We need a six-axis arc welding robot for small job shops that weld brackets, frames and boxes at a fixture table. Their welders are hard to replace, and one robot should take over the repeat work. The torch has to get into boxes and between clamps, so its hose and wires mustn't stick out and snag. Plan on 1,000 a year, each complete with its stand, wire feeder, spool and torch.

It should reach 1.5 m from the waist axis to the wrist centre and carry 4 kg, with the load's centre up to 100 mm ahead of the tool flange and 50 mm off its axis. I want at least 130°/s on the three big axes, 320°/s on the wrist axes and 300° of swing at the waist. The wire tip should come back to within 0.1 mm. It welds at 300 A, 60 % duty, with 1.2 mm wire. The feeder is bought; allow 10 kg for it. The wire comes on a standard 300 mm, 15 kg spool (ISO 544 S300), and both ride on the robot. The arm's foot must sit 650 mm above the floor to suit the table, on a floor patch no more than 500 mm square. Keep the whole thing under 300 kg so that a small shop crane can set it. Protection is IP40, with spatter and grinding dust about.

Drives, safety relays and the welding source live in cabinets of their own, so I want one place on the foot where everything unplugs. The drives are 230 V and the brake supply is 24 V. If the power goes, the arm must stay where it is, and a fitter must be able to free one axis at a time by hand. We're machine builders. Hard tooling is fine for pieces under a kilo, not for the big ones, and we can't heat-treat large pieces, so those must come in ready to cut.

**Design reasoning**

## What the arm has to hold

The worst static case is the arm stretched level. With first estimates of the masses, the shoulder carries 17 kg of lower arm at 0.30 m, 22 kg of elbow at 0.60 m, 12 kg of forearm and wrist at 1.13 m, the feeder's 10 kg at 0.39 m and the 4 kg tool at 1.64 m. That is 42 kg m, or about 415 N m.

An emergency stop counts as three times the weight of tool, feeder and spool. With the arm upright, stopping it at the shoulder's 1,600 N m peak also thrusts about 1.7 kN sideways at the shoulder. That makes 1,600 + 1,700 × 0.453 = 2,400 N m at the foot and, 1,103 mm below the shoulder, 3,500 N m at the floor.

Reach adds up as 160 + 590 + √(200² + 723²) = 1,500 mm. The arm straightens with the elbow at −75°, inside its −100° to +80°.

## Layout: where hose, feeder and spool go

| Choice | Taken | Rejected, and why |
|---|---|---|
| Main arm | Serial, a drive in each joint | A parallel link takes 9.2 kg of drive off the elbow and saves 53 N m, but adds pivots with play and limits how far the arm folds |
| Torch hose | Through the roll and tool axes | Outside the forearm it snags between clamps |
| Forearm tip | One prong | The hose swings out to 32 mm from the centre plane. A mirrored second prong, its face at 37 mm, would leave 5 mm |
| Tool-axis motor | In the wrist | Shafts through the forearm would fill the hose's bore. The 0.4 kg motor costs the bend axis about 0.5 N m |
| Feeder | Behind the elbow | On the turning frame, the torch hose would have to cross shoulder and elbow too. Here it is 910 mm long, and the feeder partly balances the forearm |
| Spool | On the turning frame | At the elbow, 15 kg adds 87 N m, nearly half of the shoulder's spare torque |

## Six drives

Motors are rated at 3,000 rpm and run to 4,750. "Available" is motor torque × ratio × 0.8, or × 0.7 for strain wave units. The axes are rated within it, at 400, 610, 300, 35, 25 and 10 N m.

| Axis | Motor, ratio | Needed, N m | Available | Reducer's rating | Speed, at motor rpm |
|---|---|---|---|---|---|
| Waist | 1.5 kW, 135 | acceleration | 517 | 490 | 130°/s, 2,930 |
| Shoulder | 1.5 kW, 161 | 415 | 615 | 784 | 140°/s, 3,760 |
| Elbow | 750 W, 161 | 110 | 307 | 412 | 140°/s, 3,760 |
| Roll | 200 W, 88 | 17 | 39 | 43 | 320°/s, 4,710 |
| Bend | 150 W, 75 | 15 | 25 | 25 | 380°/s, 4,750 |
| Turn | 100 W, 60 | 2 | 15 | – | 460°/s, 4,600 |

The waist swings roughly 60 kg m² at full stretch. Its 1,000 N m peak reaches 130°/s in about 0.14 s.

Axes 1 to 3 use cycloidal reducers, whose main bearings carry the links. Roll and bend use hollow strain wave units behind toothed belts, which leave the middle free. The waist motor stands 93 mm behind its axis and drives a 24:100 spur pair, so the harness can rise through the centre.

## Pedestal and links

The column is a 220 mm square tube with an 8 mm wall. At 3,500 N m it sees only about 8 MPa, so stiffness decides: under 1,600 N m its tilt moves the wrist 0.14 mm at full reach. A 150 mm tube would give 0.48 mm.

The lower arm is a hollow box, about 106 × 90 mm at mid-length with walls near 7 mm. Its weak places are the necks beside the hubs. There, 1,000 N m of waist torque on 140 × 40 mm gives about 27 MPa before the notch effect. Whether the casting bears that for life at its notches must be worked out before release.

Axes 1 to 3 end on pressed-in steel pins with polyurethane sleeves. At the waist, a 34 mm sleeve meets a bare 20 mm pin on a 158 mm radius, which leaves ±170°.

## Pieces and how they are made

At 1,000 a year, sand patterns suit the large shapes.

| Pieces | Material | Process, and what it asks |
|---|---|---|
| Pedestal | S235 | Laser-cut, sawn, welded; 1 mm left on top for facing afterwards |
| Base | Ductile iron | Sand cast, milled; 1.5° draft |
| Turning frame | Cast iron | Sand cast on two cores, milled |
| Lower arm, elbow housing, forearm, wrist body and nose | A356, T6 from the foundry | Sand cast, milled; the lower arm's two seats in one set-up |
| Covers, cable shields | ABS | Injection moulded, 2.5 mm walls, all under 1 kg |
| Brackets, lids, connector plate, wire guard | S235, DC01 | Laser-cut, bent where needed |
| Gears | 16MnCr5 | Turned, hobbed, case-hardened, bores ground |
| Tool spindle, stop pins | 42CrMo4 | Turned |
| Waist sleeve, roll shaft, bearing retainer | C45 | Turned |
| Hose and wire liners, bushes | Acetal | Turned |
| Hollow pulleys, torch mount | 6061-T6 | Turned, milled or drilled |

Bought: motors with brakes and resolvers, reducers, belts, bearings, seals, connectors, feeder, spool case and torch.

## Hose and harness

The 20 mm torch hose runs in a 32 mm liner through the roll axis. The wrist's wires lie in the 10 mm gap around that liner. The hose leaves the forearm at a sealed mouth, passes beside the prong and enters the hollow tool axis, where a rotary union takes up the turn.

Welding current is 300 × √0.6 = 232 A continuous, or 29 A in each of eight 10 mm² cores. The harness rises through a 40 mm bore at the waist and twists 170° over 462 mm, or 368° a metre. It then crosses shoulder and elbow in two loops with one clip between them.

All lines but the earth strap end at one plate on the base. Each brake has its own line. A key switch picks one axis, and a sunk button frees it only while held.

## Building and servicing it

The pedestal is welded, faced and anchored. Base, waist reducer and frame go on as one unit, then lower arm, elbow, forearm and wrist. Feeder and spool follow. The harness is made up on the connector plate at the bench and drawn up the waist as the plate slides in.

A lid on the base opens to the measurement board and its cell. With the torch hose drawn out and the forearm's mouth plate and bend motor off, a long driver reaches the root screws.

## Check against the brief

| Target | Verdict |
|---|---|
| 1.5 m reach | Met, 1,500 mm |
| 4 kg, 100 mm ahead, 50 mm off axis | Met on static torque at every axis; hose drag to be tested, and the reducers' moment loads to be worked out against their ratings |
| 130 and 320°/s | Met, slowest 130 and 320 |
| 300° at the waist | Met, 340° |
| 0.1 mm at the wire tip | To be tested; the waist's spur pair alone gives 0.07/75/32.5 × 2,080 = 0.06 mm with the torch stretched out. The other axes' play must be added up before release, and the pair's backlash cut if the sum passes 0.1 mm |
| 300 A at 60 % | Cores sized; heating to be tested |
| 10 kg feeder, 15 kg S300 spool | The spool fits, 300 × 103 mm in a room of 310 × 108 mm. Both brackets' strength at three times the load, 294 and 441 N, is still to be worked out |
| Foot at 650 mm, 500 mm patch | Met: 20 + 606 + 24 mm, on a 420 mm plate |
| Under 300 kg | 268 kg estimated without wire, 283 kg with a full spool; to be weighed. Lifting points for the crane are still to be drawn |
| IP40 | Missed: a 3 mm gap under the turning frame leads through 8 mm drain holes to the base's wiring, and a 1 mm wire must not get in. The elbow's front stop pin also has an open 6 mm bore that leads into the motor room. A seal must close the gap and a plug the bore; the rest is to be tested |
| No snagging | Missed: about 480 mm of hose runs in the open past the prong, and the harness loops and the wire conduit hang outside shoulder and elbow. Before release all three must be held in or covered so that they can't snag at any angle of the axes, if need be with less travel at bend, as the wrist folds back to where the hose's cover would sit, and the forearm must still pass between clamps. The covers' shape and the travel they leave are still to be worked out. |
| One place to unplug | Met for every plug; the earth strap is bolted to the foot beside it |
| 230 V drives, 24 V brakes, 1.2 mm wire | Met: 230 V motors, 24 V brakes drawing 2.9 A in all, a torch for 1.2 mm wire |
| Holds without power, frees one axis | Six spring brakes hold the arm, their torque to be tested. The selector frees one axis, but only with 24 V at the plate, so for power cuts the cabinet needs a 24 V battery on the release line, 0.8 A at most, which the buyer has yet to agree to. A freed shoulder or elbow drops, so the arm must be propped first |
| Tooling, heat treatment | Met: only the ABS pieces need moulds, the largest about 0.2 kg against 1 kg, and the large castings come in ready to cut |

Missed so far, and to be put right before release:

- The torch hose is bent and twisted more than a plain hose should be at the ends of roll and bend. It is a wear part, and so is the harness. Both are live and could burn or shock someone once worn, so before release the hose must be one rated for this bend and twist, or roll and bend must be limited to what it bears, and a cycling test must set the hours after which each is changed.
- With the shoulder at +150° the conduit flexes on about 82 mm, where 104 mm is usual. Before release the shoulder's front stop must move back to the angle that keeps 104 mm, still to be worked out; this costs some reach low down in front of the foot.

Also open:

- The wrist axes have software limits only, which don't act on an axis freed by hand. Roll and bend could then tear the hose and wires, so both need hard stops.
- A full spool on its 8 mm bracket may swing nearly 5 mm in an emergency stop. That is an estimate to be tested; if the spool touches anything or the bracket stays bent, it needs a rib or thicker plate.

None of the changes required above before release is in the model yet: it still shows the hose, harness loops and conduit in the open, roll and bend with their full travel and no hard stops, the gap under the turning frame, the open bore of the elbow's front stop pin, and the shoulder's front stop where it lets the conduit flex on about 82 mm.

design.py (build123d, millimetres) builds the pieces and their assembly, and ends with product, the parts list, where each made piece names the folder of its shop programs. Its other words: bodies: what moves as one, the first standing still; joins: how the copies of a body hold; joints: a tree, each at 0 in the pose drawn; couples: gears, screws, belts and cables; cables: drawn only; order: each copy with the way it comes from, and how far; show: about six seconds of the product at work; stands: false if it is held, hung or bolted down; mounted: what a wall, door or bench holds; yearly: how many are made in a year; spec: the ratings, loads, sizes and flows of such a product; drives: what moves each axis; tools: tool points with their payload; unit: two parts of one bought reducer or screw; harnesses: wires and cables with their ends, holds and runs, cut to length; tolerances: datums, sizes and fits that matter, by piece. Part 1 of 5:

FILE: design.py
"""Six-axis hollow-wrist arc welding robot, 4 kg, 1.5 m, on its pedestal, with wire feeder, spool case and torch.

Each link has a frame of its own, on its axis: x forward, y to the robot's left, z up when all axes stand at zero.
"""
import math
from bisect import bisect
from collections import namedtuple
from functools import cache
from itertools import accumulate

from build123d import *


# ---------------------------------------------------------------- kinds of feature
WAYS = {"+X": Vector(1, 0, 0), "-X": Vector(-1, 0, 0), "+Y": Vector(0, 1, 0), "-Y": Vector(0, -1, 0), "+Z": Vector(0, 0, 1), "-Z": Vector(0, 0, -1)}
PITCH = {3: 0.5, 4: 0.7, 5: 0.8, 6: 1, 8: 1.25, 10: 1.5, 16: 2}  # ISO 261 coarse threads
CLEAR = {3: 3.4, 4: 4.5, 5: 5.5, 6: 6.6, 8: 9, 10: 11, 16: 18}  # ISO 273 clearance holes
HEAD = {3: (5.5, 2.5), 4: (7, 3), 5: (8.5, 4), 6: (10, 5), 8: (13, 6), 10: (16, 8), 16: (24, 14)}  # ISO 4762 head and key

Flat = namedtuple("Flat", "up at w h stock r", defaults=[25])  # a milled face or pocket; at is the middle of its floor
Seat = namedtuple("Seat", "up at d stock cored fit lead", defaults=[0, False, 0])  # a round recess; at is the middle of its floor, lead the depth of its lead-in
Spots = namedtuple("Spots", "up points d stock")  # spot faces and counterbores; the points lie on their floors
Holes = namedtuple("Holes", "up points d depth through reamed", defaults=[True, False])  # the points lie in their mouths
Taps = namedtuple("Taps", "up points d depth through fine", defaults=[False, 0])
Sheet = namedtuple("Sheet", "plane t corners holes windows bends", defaults=[(), (), ()])  # in the flat; a flange lies left of its bend
Servo = namedtuple("Servo", "side length flange spigot pcd screw shaft reach key watts grams")
Cycloid = namedtuple("Cycloid", "od body pcd count screw spigot flange reach out_d out_pcd out_screw bore ratio rated grams")
Stop = namedtuple("Stop", "d sunk high buffer")  # a pin, how deep it sits, how far it stands out, and the outside of its sleeve
Wave = namedtuple("Wave", "od flange pcd screw body depth out_z in_z bore shaft out_d out_pcd out_screw in_d in_pcd in_screw rated grams")
Belt = namedtuple("Belt", "teeth driven driver")


def facing(at, up):
    """The plane through at that looks along up."""
    return Plane(origin=at, x_dir=(0, 1, 0) if "X" in up else (1, 0, 0), z_dir=WAYS[up])


def ring(at, up, pcd, count, start=0.5):
    """A bolt circle; start is the first hole's place, in pitches."""
    turns = [2 * math.pi * (k + start) / count for k in range(count)]
    return [tuple(facing(at, up).from_local_coords((pcd / 2 * math.cos(t), pcd / 2 * math.sin(t)))) for t in turns]


def grid(at, up, w, h):
    """Four holes on a rectangle."""
    return [tuple(facing(at, up).from_local_coords((i * w / 2, j * h / 2))) for i, j in ((1, 1), (-1, 1), (-1, -1), (1, -1))]


def lifted(feature, by):
    """A feature's points, moved out of the piece."""
    return [tuple(Vector(p) + WAYS[feature.up] * by) for p in feature.points]


def oblong(x0, x1, y0, y1, r):
    """The corners of a rounded rectangle."""
    return [(x0, y0, r), (x1, y0, r), (x1, y1, r), (x0, y1, r)]


def slot(x, y, w, h):
    return oblong(x - w / 2, x + w / 2, y - h / 2, y + h / 2, min(w, h) / 2)


def bend_rule(t):
    """Inner radius, k factor and length in the flat of a square bend."""
    r, k = (t, 0.38) if t < 6 else (t + 2, 0.43)
    return r, k, math.pi / 2 * (r + k * t)


def deduction(t):
    r, _, allowance = bend_rule(t)
    return 2 * (r + t) - allowance


def belt_span(belt):
    """The distance between the pulleys at which the belt is taut."""
    r1, r2 = (n * BELT_PITCH / (2 * math.pi) for n in (belt.driven, belt.driver))
    free = belt.teeth * BELT_PITCH - math.pi * (r1 + r2)
    return (free + math.sqrt(free ** 2 - 8 * (r1 - r2) ** 2)) / 4


def ring_seat(up, at, bore):
    """The shallow recess for a face O-ring round a spigot or an oil pocket; at lies in the joint face."""
    return Seat(up, tuple(Vector(at) - WAYS[up] * GLAND_DEPTH), bore + 2 * GLAND_W, GLAND_DEPTH, bore - 8)


def doweled(at, up, pcd, turn, d=6):
    """The reamed hole for the dowel that clocks a flange; turn is its place on the bolt circle, in turns."""
    return Holes(up, ring(at, up, pcd, 1, turn), d, DOWELS[d] / 2 + 0.5, False, True)


def zero_mark(up, at, w, h, depth=1.5):
    """A notch in a machined face. It lines up with one on the next link when the axis stands at zero."""
    return Flat(up, tuple(Vector(at) - WAYS[up] * depth), w, h, depth, MARK_W / 2)


def stop_socket(up, at, stop):
    return Seat(up, tuple(Vector(at) - WAYS[up] * stop.sunk), stop.d, stop.sunk, 0, True, 0.8)


def polar(x, z, radius, angle):
    """The place at that angle from +z toward +x."""
    return x + radius * math.sin(math.radians(angle)), z + radius * math.cos(math.radians(angle))


# ---------------------------------------------------------------- axes
PEDESTAL_H = 650
SHOULDER_X, SHOULDER_Z = 160, 453
ARM_L, ELBOW_RISE, FOREARM_L, WRIST_L = 590, 200, 723, 200
POSE = (-31, 22, 9, 37, 71, 0)
RANGES = ((-170, 170), (-90, 150), (-100, 80), (-155, 155), (-135, 135), (-200, 200))
DRAFT = 1.5  # castings
COVER_WALL, COVER_FLOOR = 2.5, 2.5  # mouldings, and their floor under a screw
COVER_FILLET = COVER_WALL / 2  # their inside corners
GATE_W, GATE_H = 8, 1.5  # a cover that seats all round is gated on its side, where the vestige stands free
SHUT_OFF = 5  # the lean of faces on which a mould's halves meet
SLIP = 0.04  # comes off a spigot
LEAD_SLOPE = math.tan(math.radians(30))  # lead-ins for spigots, bearings, seals and O-rings
DOWELS = {4: 12, 6: 16, 12: 28}  # ISO 2338: diameter and length
DIAMOND_LAND, DIAMOND_PLAY = 1, 0.02  # a dowel beside a spigot has a relieved head, as DIN 6321 C: it clocks the flange and leaves the centring to the spigot
DIAMOND_SHANKS = {4: (3, 5.5), 6: (6, 8.5)}  # for each head, diameter and length of the shank; the small pins sit in through holes, and their heads are shoulders
DIAMOND_PRESS = 0.016  # the middle of p6
SMALL_SHANK_D, SMALL_SHANK_L = DIAMOND_SHANKS[4]
DIAMOND_ZONE, WRIST_ZONE = 0.06, 0.025  # ISO 1101 position of the reamed holes: beside a spigot, and in the wrist
MARK_W = 3  # zero notches

# ---------------------------------------------------------------- bought drive units: catalogue flanges and shafts, the motors built short for the maker
MAIN_SERVO = Servo(110, 180, 12, 95, 130, 8, 19, 40, 6, 1500, 6800)  # axes 1 and 2
ELBOW_SERVO = Servo(80, 125, 8, 70, 90, 6, 16, 38, 5, 750, 2900)
ROLL_SERVO = Servo(60, 108, 8, 50, 70, 5, 14, 24, 5, 200, 1400)
BEND_SERVO = Servo(40, 98, 6, 30, 46, 4, 8, 22, 3, 150, 620)
TURN_SERVO = Servo(38, 76, 4, 0, 0, 3, 6, 8, 0, 100, 400)  # round, with a planetary head
SERVO_SEALS = {MAIN_SERVO: (25, 40, 7), ELBOW_SERVO: (17, 30, 7)}  # DIN 3760 A: these motors look into the oil of reducers 1 to 3
SERVO_NOSE, TURN_STEP, TURN_CAP = 2.8, 64, 24  # a spigot's length; motor 6 has its sockets on a step, beside its resolver's cap
WAIST_GEAR = Cycloid(222, 182, 204, 12, 10, 14, 22, 70, 150, 118, 10, 72, 32.5, 490, 14600)
SHOULDER_GEAR = Cycloid(190, 158, 174, 16, 8, 22, 20, 48, 130, 100, 10, 30, 161, 784, 9300)
ELBOW_GEAR = Cycloid(160, 130, 145, 16, 6, 20, 18, 44, 108, 82, 8, 27, 161, 412, 6300)
ROLL_GEAR = Wave(136, 10, 126, 4, 114, 27, 25, 32, 66, 72, 108, 90, 6, 84, 75, 4, 43, 2600)
BEND_GEAR = Wave(95, 8, 84, 3, 74, 25.5, 19, 31.5, 21, 26, 62, 46, 4, 34, 27.5, 3, 25, 1330)
WAVE_RATIO, HEAD_RATIO = 50, 20
DISC_GAP, INPUT_WEB = 2, 14  # between the cycloid discs; under the screw of an input gear
BELT_PITCH, BELT_W, BELT_BACK, BELT_LAND = 5, 9, 1.17, 0.57  # HTD 5M
GROOVE_W, GROOVE_DEPTH, PULLEY_FACE = 3.2, 2.2, 11
ROLL_BELT, BEND_BELT = Belt(95, 60, 34), Belt(167, 30, 20)
WAIST_MODULE, WAIST_TEETH, WAIST_PINION_TEETH = 1.5, 100, 24
TURN_MODULE, TURN_TEETH, TURN_PINION_TEETH = 1, 63, 21
BACKLASH = 0.035  # off the teeth of each gear; they are lapped in pairs after hardening
# Axes 1 to 3 end on tempered pins that are pressed deep into bored sockets; the standing ones wear polyurethane sleeves
STOP, SHOULDER_STOP = Stop(20, 26, 25, 34), Stop(24, 26, 30, 44)
STOP_VENT, STOP_PRESS = 6, 0.04
CORD, GLAND_DEPTH, GLAND_W = 1.5, 1.2, 2.1  # face O-rings, ISO 3601: squeezed by a fifth
TRUNK_CLIP, WIRE_CLIP, CELL_D, CELL_L = 20, 4, 26, 50  # bores of the P-clips, whose linings squeeze the bundles; a size C cell
CLIP_WALL, CLIP_LEG, CLIP_EAR = 2.8, 2, 8.2
TRUNK_D = 21.5  # the sleeved harness at the waist, before the leads of motors 1 and 2 leave it
LOOP_BORE, LOOP_CLIP = 22, 29  # the corrugated conduit that carries it over the shoulder, and the clips on its ends, which are packed on the bundle with rubber tape

# ---------------------------------------------------------------- pedestal
SOLE, SOLE_T, ANCHOR_SPAN = 420, 20, 350
COLUMN, COLUMN_WALL = 220, 8
TOP, TOP_T, TOP_STOCK, TOP_LAND = 340, 24, 1, 140  # faced after welding, but for a land under the base's hollow
FOOT, FOOT_T, FOOT_SPAN = 300, 22, 250
ANCHORS = grid((0, 0, 0), "+Z", ANCHOR_SPAN, ANCHOR_SPAN)
FOOT_TAPS = Taps("+Z", grid((0, 0, 0), "+Z", FOOT_SPAN, FOOT_SPAN), 16, TOP_T, True)
SOLE_PLATE = Sheet(Plane.XY, SOLE_T, oblong(-SOLE / 2, SOLE / 2, -SOLE / 2, SOLE / 2, 12), [(x, y, 20) for x, y, _ in ANCHORS] + [(0, 0, 80)])
TOP_PLATE = Sheet(Plane.XY.offset(-TOP_T), TOP_T + TOP_STOCK, oblong(-TOP / 2, TOP / 2, -TOP / 2, TOP / 2, 25), [(0, 0, 30)])
FOOT_DOWELS = [(side * 70, side * 132, 0) for side in (1, -1)]
TOP_CUTS = {
    "vent holes": Holes("+Z", grid((0, 0, TOP_STOCK), "+Z", TOP_LAND - 30, TOP_LAND - 30), 8, TOP_T + TOP_STOCK),
    **{f"{name} side of the face": Flat("+Z", tuple(WAYS[out] * (TOP_LAND / 2 + 55)), *(110, TOP + 110)[::1 if "X" in out else -1], TOP_STOCK)
       for name, out in (("front", "+X"), ("left", "+Y"), ("rear", "-X"), ("right", "-Y"))},
    "foot threads": FOOT_TAPS,
    "dowel holes": Holes("+Z", FOOT_DOWELS, 12, 16, False, True),
}
SOLE_HOLES = Holes("+Z", lifted(TOP_CUTS["vent holes"], SOLE_T - TOP_STOCK), 8, SOLE_T)  # inside the column: both plates go on one milling fixture
GUSSET = Sheet(Plane.XY, 10, [(0, 0, 0), (85, 0, 0), (85, 15, 3), (15, 90, 3), (0, 90, 0)])

# ---------------------------------------------------------------- base below its rim
FRAME_Z = 200  # the turning frame's underside
DECK_Z, DECK_T = FRAME_Z - WAIST_GEAR.reach, 16
BOX_X, BOX_HALF, BOX_H = -265, 99, 150  # the connector box
BOX_WINDOW = oblong(-75, 75, 21, 129, 10)
LID_X, LID_Z = -224, BOX_H - 2  # the lid through which plugs and cell are reached
BASE_DRUM = [(0, 0, 0), (146, 0, 0), (145, FOOT_T, 0), (138, FOOT_T + 8, 12), (133, FRAME_Z - 3, 3), (0, FRAME_Z - 3, 0)]
BASE_WELL = [(0, DECK_Z + 3, 0), (121, DECK_Z + 3, 6), (124, FRAME_Z, 0), (0, FRAME_Z, 0)]
BASE_TUB = [(0, -33, 0), (110, -33, 0), (112, -3, 0), (112, 12, 3), (128, 20, 8), (126, 112, 10), (0, 112, 0)]
WAIST_STOP_R, STOP_BOSS_Z = 158, 172
SLEEVE_D, SLEEVE_BORE, SLEEVE_L, SLEEVE_FLANGE, SLEEVE_FLANGE_T, SLEEVE_PCD = 55, 48, 141, 84, 6, 72  # it is the inner wall of the oil room
WAIST_LINER_D, WAIST_LINER_BORE, WAIST_LINER_BARB, BELL_D, BELL_H = SLEEVE_BORE - 0.4, 40, SLEEVE_L + 0.3, 62, 12  # it keeps the harness off the steel, and ends below in a bell
DECK_RING, DRAIN_R, DRAIN_Z = 95, 43, DECK_Z - 8.5  # the oil leaves through the carrier and the deck
WAIST_CARRIER_TAPS = Taps("-Z", ring((0, 0, DECK_Z), "-Z", WAIST_GEAR.out_pcd, 12), WAIST_GEAR.out_screw, 18)
SLEEVE_TAPS = Taps("-Z", ring((0, 0, DECK_Z - DECK_T), "-Z", SLEEVE_PCD, 4), 5, 10)
DRAIN_TAP = Taps("-Y", [(0, -133, DRAIN_Z)], 10, 10, False, 1)
BOND_TAP = Taps("+Z", [(-85, 133, FOOT_T)], 8, 14)  # for the cell's earth strap
WAIST_DOWEL = doweled((0, 0, DECK_Z), "+Z", WAIST_GEAR.out_pcd, 0)
BASE_STOP = stop_socket("+Z", (-WAIST_STOP_R, 0, STOP_BOSS_Z), STOP)
PLATE_TAPS = Taps("-X", [(BOX_X, y, z) for y in (-84, 84) for z in (16, 75, 134)], 5, 10)
LID_TAPS = Taps("+Z", grid((LID_X, 0, LID_Z), "+Z", 38, 156), 4, 8, True)
BASE_LID = Sheet(Plane.XY.offset(LID_Z), 2, oblong(LID_X - 38, LID_X + 38, -90, 90, 6), [(x, y, CLEAR[4]) for x, y, _ in LID_TAPS.points])
BASE_CUTS = {
    "drain holes": Holes("+Z", ring((0, 0, DECK_Z + 3), "+Z", 196, 4), 8, DECK_T + 6),
    "foot": Flat("-Z", (-70, 0, 0), 520, 340, 3.5),
    "seat of the carrier screws": Seat("-Z", (0, 0, DECK_Z - DECK_T), 140, 3),
    "sleeve bore": Seat("-Z", (0, 0, DECK_Z + 4), SLEEVE_D, DECK_T + 4, 0, True),
    "sleeve ring seat": ring_seat("-Z", (0, 0, DECK_Z - DECK_T), SLEEVE_D),
    "carrier screw holes": Holes("-Z", lifted(WAIST_CARRIER_TAPS, DECK_T), 11, DECK_T + 3),
    "foot holes": Holes("-Z", FOOT_TAPS.points, CLEAR[16], FOOT_T + 3),
    "sleeve threads": SLEEVE_TAPS,
    "foot dowel holes": Holes("-Z", FOOT_DOWELS, 12, 13, False, True),
    "carrier seat": Seat("+Z", (0, 0, DECK_Z), WAIST_GEAR.out_d, 3, SLEEVE_D, True, 0.8),
    "deck ring seat": ring_seat("+Z", (0, 0, DECK_Z), DECK_RING)._replace(cored=SLEEVE_D),
    "carrier dowel hole": WAIST_DOWEL,
    "oil hole": Holes("+Z", [(0, -DRAIN_R, DECK_Z)], 6, DECK_Z - DRAIN_Z),
    "washer seats": Spots("+Z", lifted(FOOT_TAPS, FOOT_T), 34, 4),
    "earth seat": Spots("+Z", BOND_TAP.points, 20, 4),
    "earth thread": BOND_TAP,
    "lid seat": Flat("+Z", (LID_X - 20, 0, LID_Z), 120, 220, 3, 10),
    "lid threads": LID_TAPS,
    "stop boss": Flat("+Z", (-WAIST_STOP_R - 12, 0, STOP_BOSS_Z), 62, 84, 4, 10),
    "stop socket": BASE_STOP,
    "zero mark": zero_mark("+Z", (0, -129, FRAME_Z - 3), MARK_W, 18, 3),
    "connector face": Flat("-X", (BOX_X, -25, 75), 290, 190, 6),
    "plate threads": PLATE_TAPS,
    "drain seat": Spots("-Y", DRAIN_TAP.points, 16, 4),
    "drain thread": DRAIN_TAP,
    "drain way": Holes("-Y", DRAIN_TAP.points, 8, 93, False),
}
GASKET_T, PLATE_T = 1, 4
PLATE_X = BOX_X - GASKET_T - PLATE_T
PLATE_EDGE = oblong(-92, 92, 5, 145, 8)
POWER_SOCKET = (-24, 104)  # y and z; a size 10B bulkhead housing
SOCKETS = {"Signal socket": (-56, 66), "Feeder socket": (-28, 66), "Gas socket": (0, 66), "Brake button": (28, 66), "Brake selector": (56, 66), "Weld socket": (50, 104)}
POWER_TAPS = Taps("-X", grid((PLATE_X, *POWER_SOCKET), "-X", 83, 32), 4, PLATE_T, True)
SOCKET_THREAD = {name: 25 if name == "Weld socket" else 16 for name in SOCKETS}
SOCKET_TAPS = {d: Taps("-X", [(PLATE_X, *at) for name, at in SOCKETS.items() if SOCKET_THREAD[name] == d], d, PLATE_T, True, 1.5) for d in (16, 25)}
EARTH_WASHER, EARTH_LUG = 1.2, 0.8
PLATE_EARTH_TAP = Taps("+X", [(BOX_X - GASKET_T, 30, 84)], 4, PLATE_T, True)
SHELF_Z, SHELF_T, SPACER_H, BOARD_T = 29, 3, 10, 1.6
SHELF_TAPS = Taps("+X", [(BOX_X - GASKET_T, y, SHELF_Z + 17) for y in (-42, 42)], 5, PLATE_T, True)
PLATE_HOLES = [(y, z, CLEAR[5]) for _, y, z in PLATE_TAPS.points]
PLATE_CUTS = {"power socket threads": POWER_TAPS, "round socket threads": SOCKET_TAPS[16], "weld socket thread": SOCKET_TAPS[25], "earth thread": PLATE_EARTH_TAP, "bracket threads": SHELF_TAPS}
CONNECTOR_PLATE = Sheet(facing((PLATE_X, 0, 0), "+X"), PLATE_T, PLATE_EDGE, PLATE_HOLES,
                        [oblong(POWER_SOCKET[0] - 33, POWER_SOCKET[0] + 33, POWER_SOCKET[1] - 18, POWER_SOCKET[1] + 18, 2)])
PLATE_GASKET = Sheet(facing((BOX_X - GASKET_T, 0, 0), "+X"), GASKET_T, PLATE_EDGE, PLATE_HOLES, [BOX_WINDOW])
BOARD_AT, BOARD_L, BOARD_W = (-205, -25, SHELF_Z + SPACER_H), 92, 86
BOARD_HOLES = grid((0, 0, 0), "+Z", BOARD_L - 10, BOARD_W - 10)
SPACER_TAPS = Taps("+Z", grid(BOARD_AT, "+Z", BOARD_L - 10, BOARD_W - 10), 3, SPACER_H, True)
CELL_CLIP = (-205, 52, SHELF_Z + SHELF_T)
CELL_BOLT = Taps("+Z", [(CELL_CLIP[0], CELL_CLIP[1] - CELL_D / 2 - CLIP_EAR, SHELF_Z)], 4, 4, True)
BASE_CLIP = (-122, 36, SHELF_Z + SHELF_T)  # on the shelf, so that the harness is clamped on the bench
BASE_CLIP_TAP = Taps("+Z", [(BASE_CLIP[0], BASE_CLIP[1] - TRUNK_CLIP / 2 - CLIP_EAR, BASE_CLIP[2])], 6, SHELF_T, True)
EARTH_BAR_AT, EARTH_BAR_L, EARTH_BAR_W, EARTH_BAR_H = (-116, -42, SHELF_Z + SHELF_T), 76, 8, 9  # a terminal for each protective conductor, IEC 60204-1
EARTH_WAYS = [6 * (k - 4) for k in range(9)]
EARTH_BAR_TAPS = Taps("+Z", ring(EARTH_BAR_AT, "+Z", EARTH_BAR_L - 10, 2, 0), 4, SHELF_T, True)
SHELF_EDGE = BOX_X - GASKET_T + deduction(SHELF_T)
BOARD_BRACKET = Sheet(Plane.XY.offset(SHELF_Z), SHELF_T, [(SHELF_EDGE - 25, -70, 4), (-150, -70, 8), (-75, -52, 6), (-75, -30, 6), (-112, 0, 8), (-112, 70, 8), (SHELF_EDGE - 25, 70, 4)],
                      [(x, y, 4.2) for x, y, _ in SPACER_TAPS.points] + [(SHELF_EDGE - z + SHELF_Z, y, CLEAR[5]) for _, y, z in SHELF_TAPS.points]
                      + [(*CELL_BOLT.points[0][:2], CLEAR[4])],
                      bends=[[(SHELF_EDGE - deduction(SHELF_T) / 2, y) for y in (-70, 70)]])

# ---------------------------------------------------------------- turning frame
FRAME_TOP, FRAME_BACK, FRAME_FRONT = 266, -153, 269
SHOULDER_SEAT, SHOULDER_MOTOR_Y = -42, 6  # the faces for reducer 2 and motor 2
WAIST_MOTOR_X = -WAIST_MODULE * (WAIST_TEETH + WAIST_PINION_TEETH) / 2
WHEEL_Z, WHEEL_W, WHEEL_BORE, WHEEL_PCD, WHEEL_SINK = 227, 14, 72, 88, 5.5
PINION_W, PINION_HUB, PINION_L = 17, 29, 36.5  # its hub is drawn against the motor shaft's shoulder
SEAL_Z, SEAL_OD, SEAL_W = 245, 72, 8  # it runs on the sleeve
WAIST_BUSH_Z, WAIST_BUSH_D, WAIST_BUSH_BORE, WAIST_BUSH_LEDGE, WAIST_BUSH_NECK, WAIST_BUSH_H = 262, 51, 32, -0.2, 8, 16  # it turns with the frame, and its rubber boot closes round the harness
FRAME_CONE = [(0, 190, 0), (140, 190, 0), (140, 209, 4), (121, 228, 25), (108, 275, 0), (0, 275, 0)]
FRAME_UPRIGHT = [(44, 215, 0), (128, 215, 0), (128, 196, 0), (175, 196, 0), (178, 240, 15), (272, 305, 25), (272, 565, 112), (91, 565, 112), (22, 430, 30), (44, 300, 40)]
FRAME_PAD = [(45, 316, 10), (212, 316, 15), (262, 400, 60), (262, 555, 102), (98, 555, 102), (28, 428, 20)]
FRAME_BOSS = oblong(165, 212, 240, 280, 6)
FRAME_CHEEK = [(135, 245, 14), (172, 245, 14), (271, 312, 20), (271, 432, 14), (222, 432, 14)]
FRAME_POCKET = [(60, 282, 12), (135, 282, 12), (178, 362, 12), (115, 368, 60), (52, 412, 10)]
FRAME_HOLLOW = [(122, 255, 10), (178, 255, 12), (255, 312, 12), (255, 392, 10), (185, 354, 30), (122, 354, 10)]
FRAME_POCKET_DEPTH = 48  # its floor stays clear of the shoulder stops' sockets
FRAME_ROOM = [(0, 142, 0), (88, 150, 0), (88, 212, 3), (76, 212, 3), (76, 242, 4), (0, 242, 0)]
SHOULDER_STOP_R = 118
RATING_AT, RATING_W, RATING_H = (FRAME_FRONT, 8, 378), 56, 90
WAIST_CASE_TAPS = Taps("-Z", ring((0, 0, FRAME_Z), "-Z", WAIST_GEAR.pcd, WAIST_GEAR.count), WAIST_GEAR.screw, 20.5)
WAIST_STOP = stop_socket("-Z", (WAIST_STOP_R, 0, FRAME_Z), STOP)
WAIST_CASE_DOWEL = doweled((0, 0, FRAME_Z), "-Z", WAIST_GEAR.pcd, 0)
SHOULDER_CASE_DOWEL = doweled((SHOULDER_X, SHOULDER_SEAT, SHOULDER_Z), "-Y", SHOULDER_GEAR.pcd, 0)
WAIST_MOTOR_TAPS = Taps("+Z", ring((WAIST_MOTOR_X, 0, FRAME_TOP), "+Z", MAIN_SERVO.pcd, 4), 8, 15)
SHOULDER_CASE_TAPS = Taps("-Y", ring((SHOULDER_X, SHOULDER_SEAT, SHOULDER_Z), "-Y", SHOULDER_GEAR.pcd, SHOULDER_GEAR.count), SHOULDER_GEAR.screw, 17)
SHOULDER_MOTOR_TAPS = Taps("+Y", ring((SHOULDER_X, SHOULDER_MOTOR_Y, SHOULDER_Z), "+Y", MAIN_SERVO.pcd, 4), 8, 15.5)
SHOULDER_STOPS = [stop_socket("-Y", (x, SHOULDER_SEAT, z), SHOULDER_STOP) for x, z in (polar(SHOULDER_X, SHOULDER_Z, SHOULDER_STOP_R, a) for a in (RANGES[1][0] - 23, RANGES[1][1] + 23))]
SHOULDER_PLUG_TAPS = Taps("+Y", ring((SHOULDER_X, SHOULDER_MOTOR_Y, SHOULDER_Z), "+Y", 132, 2), 10, 22.5, True, 1)
WAIST_PLUG_TAPS = [Taps(up, [(0, y, 237)], 10, 10, False, 1) for up, y in (("+Y", 115), ("-Y", -115))]
GUIDE_Z, GUIDE_T = 310, 6  # the cable brackets
WAIST_GUIDE_TAPS = Taps("-Y", [(x, SHOULDER_SEAT, GUIDE_Z + 32) for x in (84, 114)], 6, 12)
RATING_TAPS = Taps("+X", grid(RATING_AT, "+X", RATING_W - 10, RATING_H - 10), 3, 6)
SPOOL_BRACKET_TAPS = Taps("-X", grid((FRAME_BACK, 0, 233), "-X", 60, 34), 8, 16)
FRAME_CUTS = {
    "underside": Flat("-Z", (-15, 0, FRAME_Z), 420, 320, 7),
    "waist reducer seat": Seat("-Z", (0, 0, FRAME_Z + 15), WAIST_GEAR.body, 15, 148, True, 2),
    "wheel room": Seat("-Z", (0, 0, SEAL_Z), 158, 30),
    "seal seat": Seat("-Z", (0, 0, SEAL_Z + SEAL_W), SEAL_OD, SEAL_W, 0, True, 1.2),
    "sleeve passage": Seat("-Z", (0, 0, WAIST_BUSH_Z), SLEEVE_D + 2, WAIST_BUSH_Z - SEAL_Z - SEAL_W),
    "bush seat": Seat("-Z", (0, 0, FRAME_TOP + 6), WAIST_BUSH_D, FRAME_TOP + 6 - WAIST_BUSH_Z),
    "waist case threads": WAIST_CASE_TAPS,
    "waist dowel hole": WAIST_CASE_DOWEL,
    "waist stop socket": WAIST_STOP,
    "waist zero mark": zero_mark("-Z", (0, -135, FRAME_Z), MARK_W, 18, 3),
    "shoulder face": Flat("-Y", (165, SHOULDER_SEAT, 465), 300, 300, 3.5),
    "shoulder reducer seat": Seat("-Y", (SHOULDER_X, SHOULDER_SEAT + 25.5, SHOULDER_Z), SHOULDER_GEAR.body, 25.5, 0, True, 2),
    "input passage": Seat("-Y", (SHOULDER_X, SHOULDER_MOTOR_Y + 4, SHOULDER_Z), 36, 26.5),
    "shoulder case threads": SHOULDER_CASE_TAPS,
    "shoulder dowel hole": SHOULDER_CASE_DOWEL,
    "rear stop socket": SHOULDER_STOPS[0],
    "front stop socket": SHOULDER_STOPS[1],
    "shoulder zero mark": zero_mark("-Y", (SHOULDER_X, SHOULDER_SEAT, SHOULDER_Z + 106), MARK_W, 20, 5),
    "cable bracket threads": WAIST_GUIDE_TAPS,
    "motor 2 face": Seat("+Y", (SHOULDER_X, SHOULDER_MOTOR_Y, SHOULDER_Z), 154, 8, 36),
    "motor 2 seat": Seat("+Y", (SHOULDER_X, SHOULDER_MOTOR_Y - 5, SHOULDER_Z), MAIN_SERVO.spigot, 5, 36, True),
    "motor 2 ring seat": ring_seat("+Y", (SHOULDER_X, SHOULDER_MOTOR_Y, SHOULDER_Z), MAIN_SERVO.spigot),
    "motor 2 threads": SHOULDER_MOTOR_TAPS,
    "shoulder oil threads": SHOULDER_PLUG_TAPS,
    **{f"{name} {side}": cut for side, taps in zip(("left", "right"), WAIST_PLUG_TAPS)
       for name, cut in (("oil plug seat", Spots(taps.up, taps.points, 16, 14)), ("oil way", Holes(taps.up, taps.points, 6, 38)), ("oil thread", taps))},
    "motor 1 face": Flat("+Z", (WAIST_MOTOR_X - 8, 0, FRAME_TOP), 130, 140, 5, 10),
    "motor 1 seat": Seat("+Z", (WAIST_MOTOR_X, 0, FRAME_TOP - 5), MAIN_SERVO.spigot, 5, 0, True),
    "motor 1 ring seat": ring_seat("+Z", (WAIST_MOTOR_X, 0, FRAME_TOP), MAIN_SERVO.spigot),
    "pinion room": Seat("+Z", (WAIST_MOTOR_X, 0, 222), 42, 39),
    "pinion screw room": Spots("+Z", [(WAIST_MOTOR_X, 0, 216.5)], 16, 5.5),
    "motor 1 threads": WAIST_MOTOR_TAPS,
    "rating plate recess": Flat("+X", RATING_AT, RATING_W + 2, RATING_H + 2, 4, 5),
    "rating plate threads": RATING_TAPS,
    "spool bracket face": Flat("-X", (FRAME_BACK, -25, 233), 220, 100, 6),
    "spool bracket threads": SPOOL_BRACKET_TAPS,
}
RATING_PLATE = Sheet(Plane.XY, 1, oblong(-RATING_W / 2, RATING_W / 2, -RATING_H / 2, RATING_H / 2, 4),
                     [(x, y, CLEAR[3]) for x, y, _ in grid((0, 0, 0), "+Z", RATING_W - 10, RATING_H - 10)])
WAIST_CLIP = (-TRUNK_CLIP / 2 - CLIP_WALL, -84, 362)  # the harness rises on the axis and reaches it in one free quarter circle
WAIST_CLIP_TAP = Taps("+X", [(*WAIST_CLIP[:2], WAIST_CLIP[2] - TRUNK_CLIP / 2 - CLIP_EAR)], 6, GUIDE_T, True)
GUIDE_EDGE, EAR_EDGE = SHOULDER_SEAT - deduction(GUIDE_T), WAIST_CLIP[0] - GUIDE_T + deduction(GUIDE_T)
EAR_IN, EAR_OUT = WAIST_CLIP[1] + 12, WAIST_CLIP[1] - 12
WAIST_GUIDE = Sheet(Plane.XY.offset(GUIDE_Z), GUIDE_T,
                    [(125, GUIDE_EDGE + 44, 6), (55, GUIDE_EDGE + 44, 6), (55, EAR_IN, 10), (EAR_EDGE - 58, EAR_IN, 6), (EAR_EDGE - 58, EAR_OUT, 6), (70, EAR_OUT, 20), (125, -70, 10)],
                    [(x, GUIDE_EDGE + z - GUIDE_Z, CLEAR[6]) for x, _, z in WAIST_GUIDE_TAPS.points],
                    bends=[[(x, GUIDE_EDGE + deduction(GUIDE_T) / 2) for x in (55, 125)], [(EAR_EDGE - deduction(GUIDE_T) / 2, y) for y in (EAR_OUT, EAR_IN)]])
SPOOL_AT, SPOOL_D, SPOOL_W, SPOOL_T = (-212, 192, 429), 326, 136, 8
SPOOL_ROOM, SPOOL_HUB, SPOOL_HUB_END = (310, 108), 50, 122  # for an ISO 544 S300 spool, 300 x 103 with a 50.5 bore
SPOOL_OUTLET = (-120, -122, 45)  # where the wire leaves, along a tangent of the spool
SPOOL_TAPS = Taps("-Y", grid(SPOOL_AT, "-Y", 40, 40), 8, 16)
SPOOL_HOLES = Holes("+Y", SPOOL_TAPS.points, CLEAR[8], SPOOL_T)  # drilled after bending
LOOP_X, LOOP_Y, LOOP_Z = -184, -134, (348, 235)  # between two clips on the bracket's right ear the harness turns about, and starts its long loop over the shoulder
LOOP_CLIP_TAPS = [Taps("-Y", [(LOOP_X, LOOP_Y, z - size / 2 - CLIP_EAR)], 6, SPOOL_T, True) for z, size in zip(LOOP_Z, (TRUNK_CLIP, LOOP_CLIP))]
SPOOL_EDGE, LOOP_EDGE = deduction(SPOOL_T) - SPOOL_AT[1], -LOOP_Y - deduction(SPOOL_T)
SPOOL_BRACKET = Sheet(Plane((FRAME_BACK, 0, 0), (0, -1, 0), (-1, 0, 0)), SPOOL_T,
                      [(LOOP_EDGE + 46, 203, 8), (LOOP_EDGE + 46, 356, 8), (104, 356, 10), (48, 265, 10), (-150, 480, 20), (SPOOL_EDGE - 98, 480, 15), (SPOOL_EDGE - 98, 350, 15),
                       (-160, 350, 15), (-60, 203, 10)],
                      [(-y, z, CLEAR[8]) for _, y, z in SPOOL_BRACKET_TAPS.points],
                      bends=[[(SPOOL_EDGE - deduction(SPOOL_T) / 2, z) for z in (350, 480)], [(LOOP_EDGE + deduction(SPOOL_T) / 2, z) for z in (356, 203)]])

# ---------------------------------------------------------------- lower arm
ARM_PARTING = -102
ARM_PLANE = Plane((0, 0, 0), (0, 0, 1), (0, 1, 0))  # its rows are z, then back and front, then outer and inner side
ARM_ROWS = [(*row, ARM_PARTING) for row in ((15, -74, 74, -172, -92, 5), (110, -70, 70, -172, -85, 5), (200, -59, 57, -159, -71, 5), (300, -53, 53, -153, -63, 5),
                                           (420, -50, 52, -153, -61, 4.5), (490, -57, 58, -165, -72, 5), (578, -61, 61, -165, -80, 5))]
ARM_ROOM = [(45, -66, 66, -165, -131, 3), (120, -60, 60, -165, -126, 3.5), (200, -52, 50, -152, -82, 5), (300, -46, 46, -146, -70, 5),
            (420, -43, 45, -146, -69, 4.5), (485, -48, 49, -157, -114, 5), (555, -56, 56, -158, -123, 5)]  # the core, rounder at the shoulder to keep the wall in the outer corners
ELBOW_SEAT = -34
Hub = namedtuple("Hub", "z way gear face back r mouth pad stop lug")  # way: toward the middle of the arm; lug: its stop's width, length and height
HUBS = {"shoulder": Hub(0, 1, SHOULDER_GEAR, SHOULDER_SEAT - SHOULDER_GEAR.reach, -128, 78, 100, -174, SHOULDER_STOP_R, (48, 38, 42)),
        "elbow": Hub(ARM_L, -1, ELBOW_GEAR, ELBOW_SEAT - ELBOW_GEAR.reach, -120, 65, 88, -167, 98, (30, 30, 39))}
HUB_GRIP, HUB_PILOT, HUB_RING, MOUTH_FILLET = 17, 2, 48, 12
WASHERS = {8: (8.4, 16, 1.6), 10: (10.5, 20, 2), 16: (17, 30, 3)}  # ISO 7089; those under the carriers' screws are 300 HV
ARM_WINDOWS, ARM_WINDOW_X, ARM_WINDOW_W, ARM_WINDOW_H = (245, 415), 14, 50, 84
ARM_FRONT_WINDOW = oblong(-141, -103, 396, 450, 9)
ARM_CLIP = (0, -141, ARM_WINDOWS[0] + 17)  # the one hold between the loops over shoulder and elbow
SHIELD_SCREWS = [(x, 126) for x in (-20, 20)]
SHIELD_EDGE = [(-74, -74, 70), (74, -74, 70), (74, 30, 70), (34, 142, 12), (-34, 142, 12), (-74, 30, 70)]
SHIELD_H = 12
CARRIER_TAPS = {name: Taps("-Y", ring((0, hub.face, hub.z), "-Y", hub.gear.out_pcd, 12), hub.gear.out_screw, 18) for name, hub in HUBS.items()}
ARM_DOWELS = {name: doweled((0, hub.face, hub.z), "+Y", hub.gear.out_pcd, 0) for name, hub in HUBS.items()}
SHIELD_TAPS = {name: Taps("-Y", [(x, hub.pad, hub.z + hub.way * z) for x, z in SHIELD_SCREWS], 5, 16, True) for name, hub in HUBS.items()}
ARM_PLUG_TAPS = {name: Taps("-Y", [(0, hub.back, hub.z)], 10, hub.face - hub.back - 6, True, 1) for name, hub in HUBS.items()}
ARM_CLIP_TAP = Taps("+Y", [(LOOP_CLIP / 2 + CLIP_EAR, *ARM_CLIP[1:])], 6, 17, True)
ARM_CUTS = {name: {
    "hub face": Seat("+Y", (0, hub.face + HUB_PILOT, hub.z), 2 * hub.r + 2, 6),
    "carrier seat": Seat("+Y", (0, hub.face, hub.z), hub.gear.out_d, HUB_PILOT, 0, True, 0.5),
    "ring seat": ring_seat("+Y", (0, hub.face, hub.z), HUB_RING - 1),
    "carrier screw holes": Holes("+Y", CARRIER_TAPS[name].points, CLEAR[hub.gear.out_screw], hub.face - hub.back),
    "dowel hole": ARM_DOWELS[name],
    "zero mark": zero_mark("+Y", (0, hub.face + hub.lug[2], hub.z + hub.way * hub.stop), MARK_W, hub.lug[1] + 6, 2),
    "shield pad": Flat("-Y", (0, hub.pad, hub.z + hub.way * 126), 90, 50, 4, 10),
    "counterbores": Spots("-Y", lifted(CARRIER_TAPS[name], HUB_GRIP), WASHERS[hub.gear.out_screw][1] + 1, hub.face - HUB_GRIP - hub.back + 1),
    "shield threads": SHIELD_TAPS[name],
    "oil thread": ARM_PLUG_TAPS[name],
} for name, hub in HUBS.items()}
ARM_DRAINS = Holes("-Y", [(x, -158, z) for x, z in ((4, 226), (24, 440))], 7, 16)  # the casting is also clamped through them
ARM_EARTH_TAP = Taps("+Y", [(27, -112, 230)], 4, 7.5)
ARM_CUTS["shoulder"].update({"clip seat": Seat("+Y", (ARM_WINDOW_X - 3, *ARM_CLIP[1:]), 40, 4), "clip thread": ARM_CLIP_TAP,
                             "earth seat": Spots("+Y", ARM_EARTH_TAP.points, 18, 4), "earth thread": ARM_EARTH_TAP})

# ---------------------------------------------------------------- elbow housing
ELBOW_FACE, ELBOW_FLOOR, ELBOW_MOTOR_Y, ELBOW_BACK = 78, -22, 8, -108
ELBOW_EDGE = [(-70, -70, 70), (28, -70, 70), (194, 48, 30), (194, 171, 16), (42, 171, 70), (-70, 70, 60)]
ELBOW_LUG = [(-112, -2, 6), (-50, -2, 6), (-50, 80, 6), (-112, 80, 6)]
ELBOW_PAD = oblong(50, 134, -20, 57, 8)  # carries motor 4
BARREL_R, BARREL_BACK, BARREL_FLOOR, BARREL_FRONT, ROLL_SEAT = 75, 124, 133, 221, 200
BARREL = [(0, BARREL_BACK - 3, 0), (BARREL_R, BARREL_BACK + 4, 16), (BARREL_R, BARREL_FRONT + 2, 0), (0, BARREL_FRONT + 9, 0)]
BARREL_ROOM = [(0, 88, 0), (15, 90, 0), (15, BARREL_FLOOR, 0), (63, BARREL_FLOOR, 10), (63, 176, 4), (54, 176, 0), (54, 262, 0), (0, 267, 0)]
LINER_X, LINER_D, LINER_BORE, LINER_L, LINER_COLLAR, LINER_COLLAR_T = BARREL_BACK - 1.5, 36, 32, 165, 46, 6
BARB_Z = BARREL_FLOOR + 1 - LINER_X
ROLL_MOTOR_X, ROLL_MOTOR_Y, ROLL_MOUNT_T, MOUNT_T = 145, 40, 4, 3
ROLL_MOTOR_Z = ELBOW_RISE - math.sqrt(belt_span(ROLL_BELT) ** 2 - ROLL_MOTOR_Y ** 2)
ELBOW_CASE_TAPS = Taps("-Y", ring((0, ELBOW_SEAT, 0), "-Y", ELBOW_GEAR.pcd, ELBOW_GEAR.count), ELBOW_GEAR.screw, 14)
ELBOW_STOPS = [stop_socket("-Y", (x, ELBOW_SEAT, z), STOP) for x, z in (polar(0, 0, HUBS["elbow"].stop, 180 - a) for a in (RANGES[2][0] - 19, RANGES[2][1] + 19))]
ELBOW_CASE_DOWEL = doweled((0, ELBOW_SEAT, 0), "-Y", ELBOW_GEAR.pcd, 0)
ELBOW_GUIDE_TAPS = Taps("-Y", [(18, ELBOW_SEAT, z) for z in (103, 121)], 6, 12, True)
GLAND_TAP = Taps("-Y", [(88, ELBOW_SEAT, 118)], 25, 12, True, 1.5)
ELBOW_MOTOR_TAPS = Taps("+Y", ring((0, ELBOW_MOTOR_Y, 0), "+Y", ELBOW_SERVO.pcd, 4), 6, 14)
ELBOW_PLUG_TAPS = Taps("+Y", [(54, ELBOW_MOTOR_Y, 0), (0, ELBOW_MOTOR_Y, 54)], 10, 22, True, 1)
ROLL_MOUNT_TAPS = Taps("+Y", [(x, ELBOW_MOTOR_Y, 45) for x in (108, 125)], 5, 11)
ELBOW_COVER_TAPS = Taps("+Y", [(x, ELBOW_FACE, z) for x, z in ((-62, 42), (56, -41), (186, 66), (186, 117), (170, 163), (28, 147))], 4, 9)
ROLL_CASE_TAPS = Taps("+X", ring((ROLL_SEAT, 0, ELBOW_RISE), "+X", ROLL_GEAR.pcd, 12), ROLL_GEAR.screw, 12)
TRAY_TAPS = Taps("-X", grid((ELBOW_BACK, -1, 39), "-X", 30, 54), 8, 18)
ELBOW_CUTS = {
    "reducer face": Flat("-Y", (-35, ELBOW_SEAT, 45), 300, 310, 4),
    "elbow reducer seat": Seat("-Y", (0, ELBOW_SEAT + 23, 0), ELBOW_GEAR.body, 23, 0, True, 2),
    "input passage": Seat("-Y", (0, ELBOW_MOTOR_Y + 4, 0), 32, 23),
    "case threads": ELBOW_CASE_TAPS,
    "case dowel hole": ELBOW_CASE_DOWEL,
    "rear stop socket": ELBOW_STOPS[0],
    "front stop socket": ELBOW_STOPS[1],
    "elbow zero mark": zero_mark("-Y", (0, ELBOW_SEAT, -83), MARK_W, 10, 3),
    "clamping holes": Holes("-Y", [stop.at for stop in ELBOW_STOPS], 8, 40),  # a bent pin is driven out through them
    "cable bracket threads": ELBOW_GUIDE_TAPS,
    "gland thread": GLAND_TAP,
    "cover face": Flat("+Y", (40, ELBOW_FACE, 50), 360, 280, 4),
    "motor 3 face": Seat("+Y", (0, ELBOW_MOTOR_Y, 0), 110, 4, 32),
    "motor 3 seat": Seat("+Y", (0, ELBOW_MOTOR_Y - 5, 0), ELBOW_SERVO.spigot, 5, 32, True),
    "motor 3 ring seat": ring_seat("+Y", (0, ELBOW_MOTOR_Y, 0), ELBOW_SERVO.spigot),
    "motor 4 pad": Flat("+Y", (118, ELBOW_MOTOR_Y, 50), 56, 38, 4, 10),
    "relief under motor 4": Flat("+Y", (44, ELBOW_MOTOR_Y - 2, 70), 56, 34, 6, 10),  # 4 clear of its side, over the whole of the slots' travel
    "oil plug seats": Spots("+Y", ELBOW_PLUG_TAPS.points, 16, 4),
    "motor 3 threads": ELBOW_MOTOR_TAPS,
    "oil threads": ELBOW_PLUG_TAPS,
    "motor bracket threads": ROLL_MOUNT_TAPS,
    "cover threads": ELBOW_COVER_TAPS,
    "barrel face": Flat("+X", (BARREL_FRONT, -25, ELBOW_RISE), 240, 180, 7),
    "roll flange recess": Seat("+X", (ROLL_SEAT, 0, ELBOW_RISE), ROLL_GEAR.od + 1, BARREL_FRONT - ROLL_SEAT, 106),
    "roll reducer seat": Seat("+X", (174, 0, ELBOW_RISE), ROLL_GEAR.body, 26, 106, True, 1),
    "liner seat": Seat("+X", (BARREL_BACK - 4, 0, ELBOW_RISE), LINER_D, 17, 38, True),
    "roll case threads": ROLL_CASE_TAPS,
    "upper rim notch": Flat("+X", (BARREL_FRONT - 10, 45, ELBOW_RISE + 57), 30, 26, 10, 5),
    "side rim notch": Flat("+X", (BARREL_FRONT - 18, 69, ELBOW_RISE - 25), 26, 20, 18, 5),
    "roll zero mark": zero_mark("+X", (BARREL_FRONT, 0, ELBOW_RISE + 72), MARK_W, 14, 3),
    "feeder bracket face": Flat("-X", (ELBOW_BACK, -30, 39), 170, 110, 5),
    "feeder bracket threads": TRAY_TAPS,
}
ELBOW_COVER_H, TOWER_H = 26, 62
ELBOW_COVER_GATE = ((191.5, -110, 0), "+X")  # on the rim's outer edge, and the way out from there
DOME_AT, DOME_R, DOME_H = (112, 50), 20, 34
TOWER_EDGE = [(-58, -27, 8), (-27, -58, 8), (34, -50, 8), (84, -4, 8), (84, 34, 8), (44, 60, 8), (-27, 58, 8), (-58, 27, 8)]
ELBOW_GUIDE_X = 50
ELBOW_CLIP = (ELBOW_GUIDE_X - GUIDE_T, -139, 190)
ELBOW_CLIP_TAP = Taps("-X", [(ELBOW_CLIP[0], ELBOW_CLIP[1] + TRUNK_CLIP / 2 + CLIP_EAR, ELBOW_CLIP[2])], 6, GUIDE_T, True)
ELBOW_GUIDE_EDGE = ELBOW_GUIDE_X - deduction(GUIDE_T)
ELBOW_GUIDE = Sheet(facing((0, ELBOW_SEAT, 0), "-Y"), GUIDE_T,
                    [(6, 92, 8), (ELBOW_GUIDE_EDGE + 45, 92, 20), (ELBOW_GUIDE_EDGE + 112, ELBOW_CLIP[2] - 20, 20), (ELBOW_GUIDE_EDGE + 112, ELBOW_CLIP[2] + 11, 8),
                     (ELBOW_GUIDE_EDGE + 74, ELBOW_CLIP[2] + 11, 8), (ELBOW_GUIDE_EDGE + 28, 132, 15), (6, 132, 8)],
                    [(x, z, CLEAR[6]) for x, _, z in ELBOW_GUIDE_TAPS.points], bends=[[(ELBOW_GUIDE_X - deduction(GUIDE_T) / 2, z) for z in (132, 92)]])
ROLL_MOTOR_TAPS = Taps("+X", ring((ROLL_MOTOR_X, ROLL_MOTOR_Y, ROLL_MOTOR_Z), "+X", ROLL_SERVO.pcd, 4), ROLL_SERVO.screw, ROLL_SERVO.flange)
MOUNT_EDGE = -ELBOW_MOTOR_Y - deduction(ROLL_MOUNT_T)

ROLL_MOUNT = Sheet(Plane((ROLL_MOTOR_X + ROLL_MOUNT_T, 0, 0), (0, -1, 0), (-1, 0, 0)), ROLL_MOUNT_T,  # its finger takes a cable tie
                   [(MOUNT_EDGE + 49, 34, 5), (MOUNT_EDGE + 49, 54, 5), (-18, 54, 1.5), (-18, 57.5, 1.5), (-9, 57.5, 2), (-9, 122, 3), (-52, 122, 2), (-52, 146, 3), (-62, 146, 3),
                    (-62, 122, 2), (-72, 122, 5), (-72, 55, 8), (-50, 34, 8)],
                   [(-y, z, CLEAR[5]) for _, y, z in ROLL_MOTOR_TAPS.points] + [(-ROLL_MOTOR_Y, ROLL_MOTOR_Z, ROLL_SERVO.spigot + 0.3)],
                   [slot(MOUNT_EDGE + ROLL_MOTOR_X + ROLL_MOUNT_T - x, z, CLEAR[5], 9) for x, _, z in ROLL_MOUNT_TAPS.points],
                   [[(MOUNT_EDGE + deduction(ROLL_MOUNT_T) / 2, z) for z in (54, 34)]])

# ---------------------------------------------------------------- wire feeder
FEEDER_FRONT, FEEDER_L, FEEDER_Z, TRAY_T = -140, 228, 104, 6
INSULATOR_T, COLLAR_D, COLLAR_T = 3, 11, 2  # the feeder is at welding potential, and touches neither its bracket nor its screws' seats
TRAY_Z = FEEDER_Z - INSULATOR_T
FEEDER_EDGE = [(-52, FEEDER_Z, 4), (118, FEEDER_Z, 4), (114, 200, 10), (72, 272, 10), (14, 274, 10), (-52, 240, 10)]
FEEDER_TAPS = Taps("-Z", grid((FEEDER_FRONT - FEEDER_L / 2, 33, FEEDER_Z), "-Z", 160, 100), 8, 12)
HOOD_TAPS = Taps("-Y", [(FEEDER_FRONT - x, -48, FEEDER_Z + 8) for x in (40, FEEDER_L - 40)], 4, 8)
FEEDER_PORTS = {"weld": (-22, 150), "gas": (25, 140), "control": (68, 145)}  # y and z on its front
TORCH_PLUG_L = 120
TRAY_NOSE, TRAY_RIGHT, TRAY_LEFT = ELBOW_BACK - deduction(TRAY_T), 52 - deduction(TRAY_T), deduction(TRAY_T) - 126
FEEDER_INSULATOR = Sheet(Plane.XY.offset(TRAY_Z), INSULATOR_T, oblong(FEEDER_FRONT - FEEDER_L, FEEDER_FRONT - 20, -36, 108, 6), [(x, y, CLEAR[8]) for x, y, _ in FEEDER_TAPS.points])
FEEDER_BRACKET = Sheet(facing((0, 0, TRAY_Z), "-Z"), TRAY_T,
                       [(-372, TRAY_LEFT - 46, 8), (-158, TRAY_LEFT - 46, 8), (-158, -110, 3), (TRAY_NOSE + 35, -110, 10), (TRAY_NOSE + 102, -30, 10), (TRAY_NOSE + 102, 31, 8),
                        (-158, 31, 3), (-158, TRAY_RIGHT + 46, 8), (-372, TRAY_RIGHT + 46, 8)],
                       [(x, -y, COLLAR_D + 0.3) for x, y, _ in FEEDER_TAPS.points] + [(TRAY_NOSE + TRAY_Z - z, -y, CLEAR[8]) for _, y, z in TRAY_TAPS.points]
                       + [(-235, y, CLEAR[8]) for y in (TRAY_LEFT - 32, TRAY_RIGHT + 32)],  # the flanges' holes lie clear of the bends
                       bends=[[(x, TRAY_RIGHT + deduction(TRAY_T) / 2) for x in (-372, -158)], [(x, TRAY_LEFT - deduction(TRAY_T) / 2) for x in (-158, -372)],
                              [(TRAY_NOSE + deduction(TRAY_T) / 2, y) for y in (31, -110)]])

# ---------------------------------------------------------------- forearm
ROOT_X, ROOT_T, SIDE_Y = ROLL_SEAT + ROLL_GEAR.out_z, 13, 93
FOREARM_ROWS = [(217, -74, 74, -74, 74, 2), (242, -73, 80, -73, 73, 2.3), (282, -68, 96, -69, 67, 4), (340, -61, 97, -66, 61, 5.5), (410, -54, 97, -61, 56, 6),
                (455, -26, 97, -52, 50, 6), (520, 24, 97, -47, 47, 6), (580, 55, 97, -47, 47, 6), (625, 66, 97, -50, 50, 6), (715, 66, 97, -53, 53, 6)]
FOREARM_ROOM = [(ROOT_X + ROOT_T + 2, -64, 68, -64, 64, 2.2), (282, -62, 86, -63, 61, 4), (340, -55, 87, -60, 55, 5.5), (410, -49, 87, -55, 50, 6), (455, -19, 87, -46, 44, 6),
                (520, 31, 87, -41, 41, 6), (580, 61, 87, -41, 41, 6), (625, 71, 87, -41, 41, 6), (705, 71, 87, -36, 36, 6)]
TIP_R, TIP_Y, BEND_SEAT, TIP_FLOOR = 55, 37, 46, 72
MOUTH_X, PRONG_IN, PRONG_WALL = 402, 49, 55  # the root tube's end; the two faces of the wall that guards the belt
HOSE_MOUTH = [(MOUTH_X, -70, 10), (600, -70, 10), (600, PRONG_IN, 10), (470, PRONG_IN, 60), (MOUTH_X, 27, 24)]  # for the hose, and for a driver on the root screws
MOTOR_WINDOW, BELT_WINDOW = (296, 426, -45, 30), (616, 723, -32, 30)
BEND_MOTOR_Y, BEND_MOTOR_Z = 63, -22
BEND_MOTOR_X = FOREARM_L - math.sqrt(belt_span(BEND_BELT) ** 2 - BEND_MOTOR_Z ** 2)
ROLL_SHAFT_D, ROLL_SHAFT_BORE, ROLL_SHAFT_L, ROLL_SHAFT_FLANGE, ROLL_SHAFT_T = 65, 60, 70, 76, 3
ROLL_GUARD_D, ROLL_GUARD_BORE, ROLL_GUARD_DISC, ROLL_GUARD_T, ROLL_GUARD_BARB = ROLL_SHAFT_BORE - 0.1, 56.5, 94, 4, -0.6  # it lines shaft and root, and covers the pulley
HOSE_D, HOSE_AT, MOUTH_PLATE_T, MOUTH_SEAL_T, GROMMET_HOLE = 20, (-8, 15), 2, 6, 30  # the torch hose, and its y and z in the plate that shuts the mouth
TIP_CLIP = (640, 77, 0)
BEND_MARK = (44, 26)  # x and z from axis 5
FOREARM_TAPS = Taps("+X", ring((ROOT_X, 0, 0), "+X", ROLL_GEAR.out_pcd, 8, 0)[1:], ROLL_GEAR.out_screw, 14)
FOREARM_DOWEL = doweled((ROOT_X, 0, 0), "-X", ROLL_GEAR.out_pcd, 0)  # it takes the eighth place, behind the prong
BEND_CASE_TAPS = Taps("-Y", ring((FOREARM_L, BEND_SEAT, 0), "-Y", BEND_GEAR.pcd, 12), BEND_GEAR.screw, 9)
BEND_MOUNT_TAPS = Taps("+Y", [(408, BEND_MOTOR_Y, BEND_MOTOR_Z + z) for z in (-10, 10)], 5, 10)
BEND_MOTOR_TAPS = Taps("+Y", ring((BEND_MOTOR_X, BEND_MOTOR_Y, BEND_MOTOR_Z), "+Y", BEND_SERVO.pcd, 4), BEND_SERVO.screw, BEND_SERVO.flange)
FOREARM_COVER_TAPS = Taps("+Y", [(x, SIDE_Y, z) for x, z in ((290, 22), (290, -26), (432, 28), (432, -36))], 4, 8, True)
BELT_COVER_TAPS = Taps("+Y", [(x, SIDE_Y, z) for x, z in ((609, 24), (609, -24), (FOREARM_L + 20, 42), (FOREARM_L + 20, -42))], 4, 8)
TIP_CLIP_TAP = Taps("+Y", [(*TIP_CLIP[:2], -WIRE_CLIP / 2 - CLIP_EAR)], 4, 12, True)
MOUTH_TAPS = Taps("-Y", [(436, PRONG_IN, z) for z in (18, -18)], 4, PRONG_WALL - PRONG_IN, True)
WIRE_GUARD_TAPS = Taps("+Y", [(x, BEND_MOTOR_Y, 5) for x in (401, 415)], 4, 8)
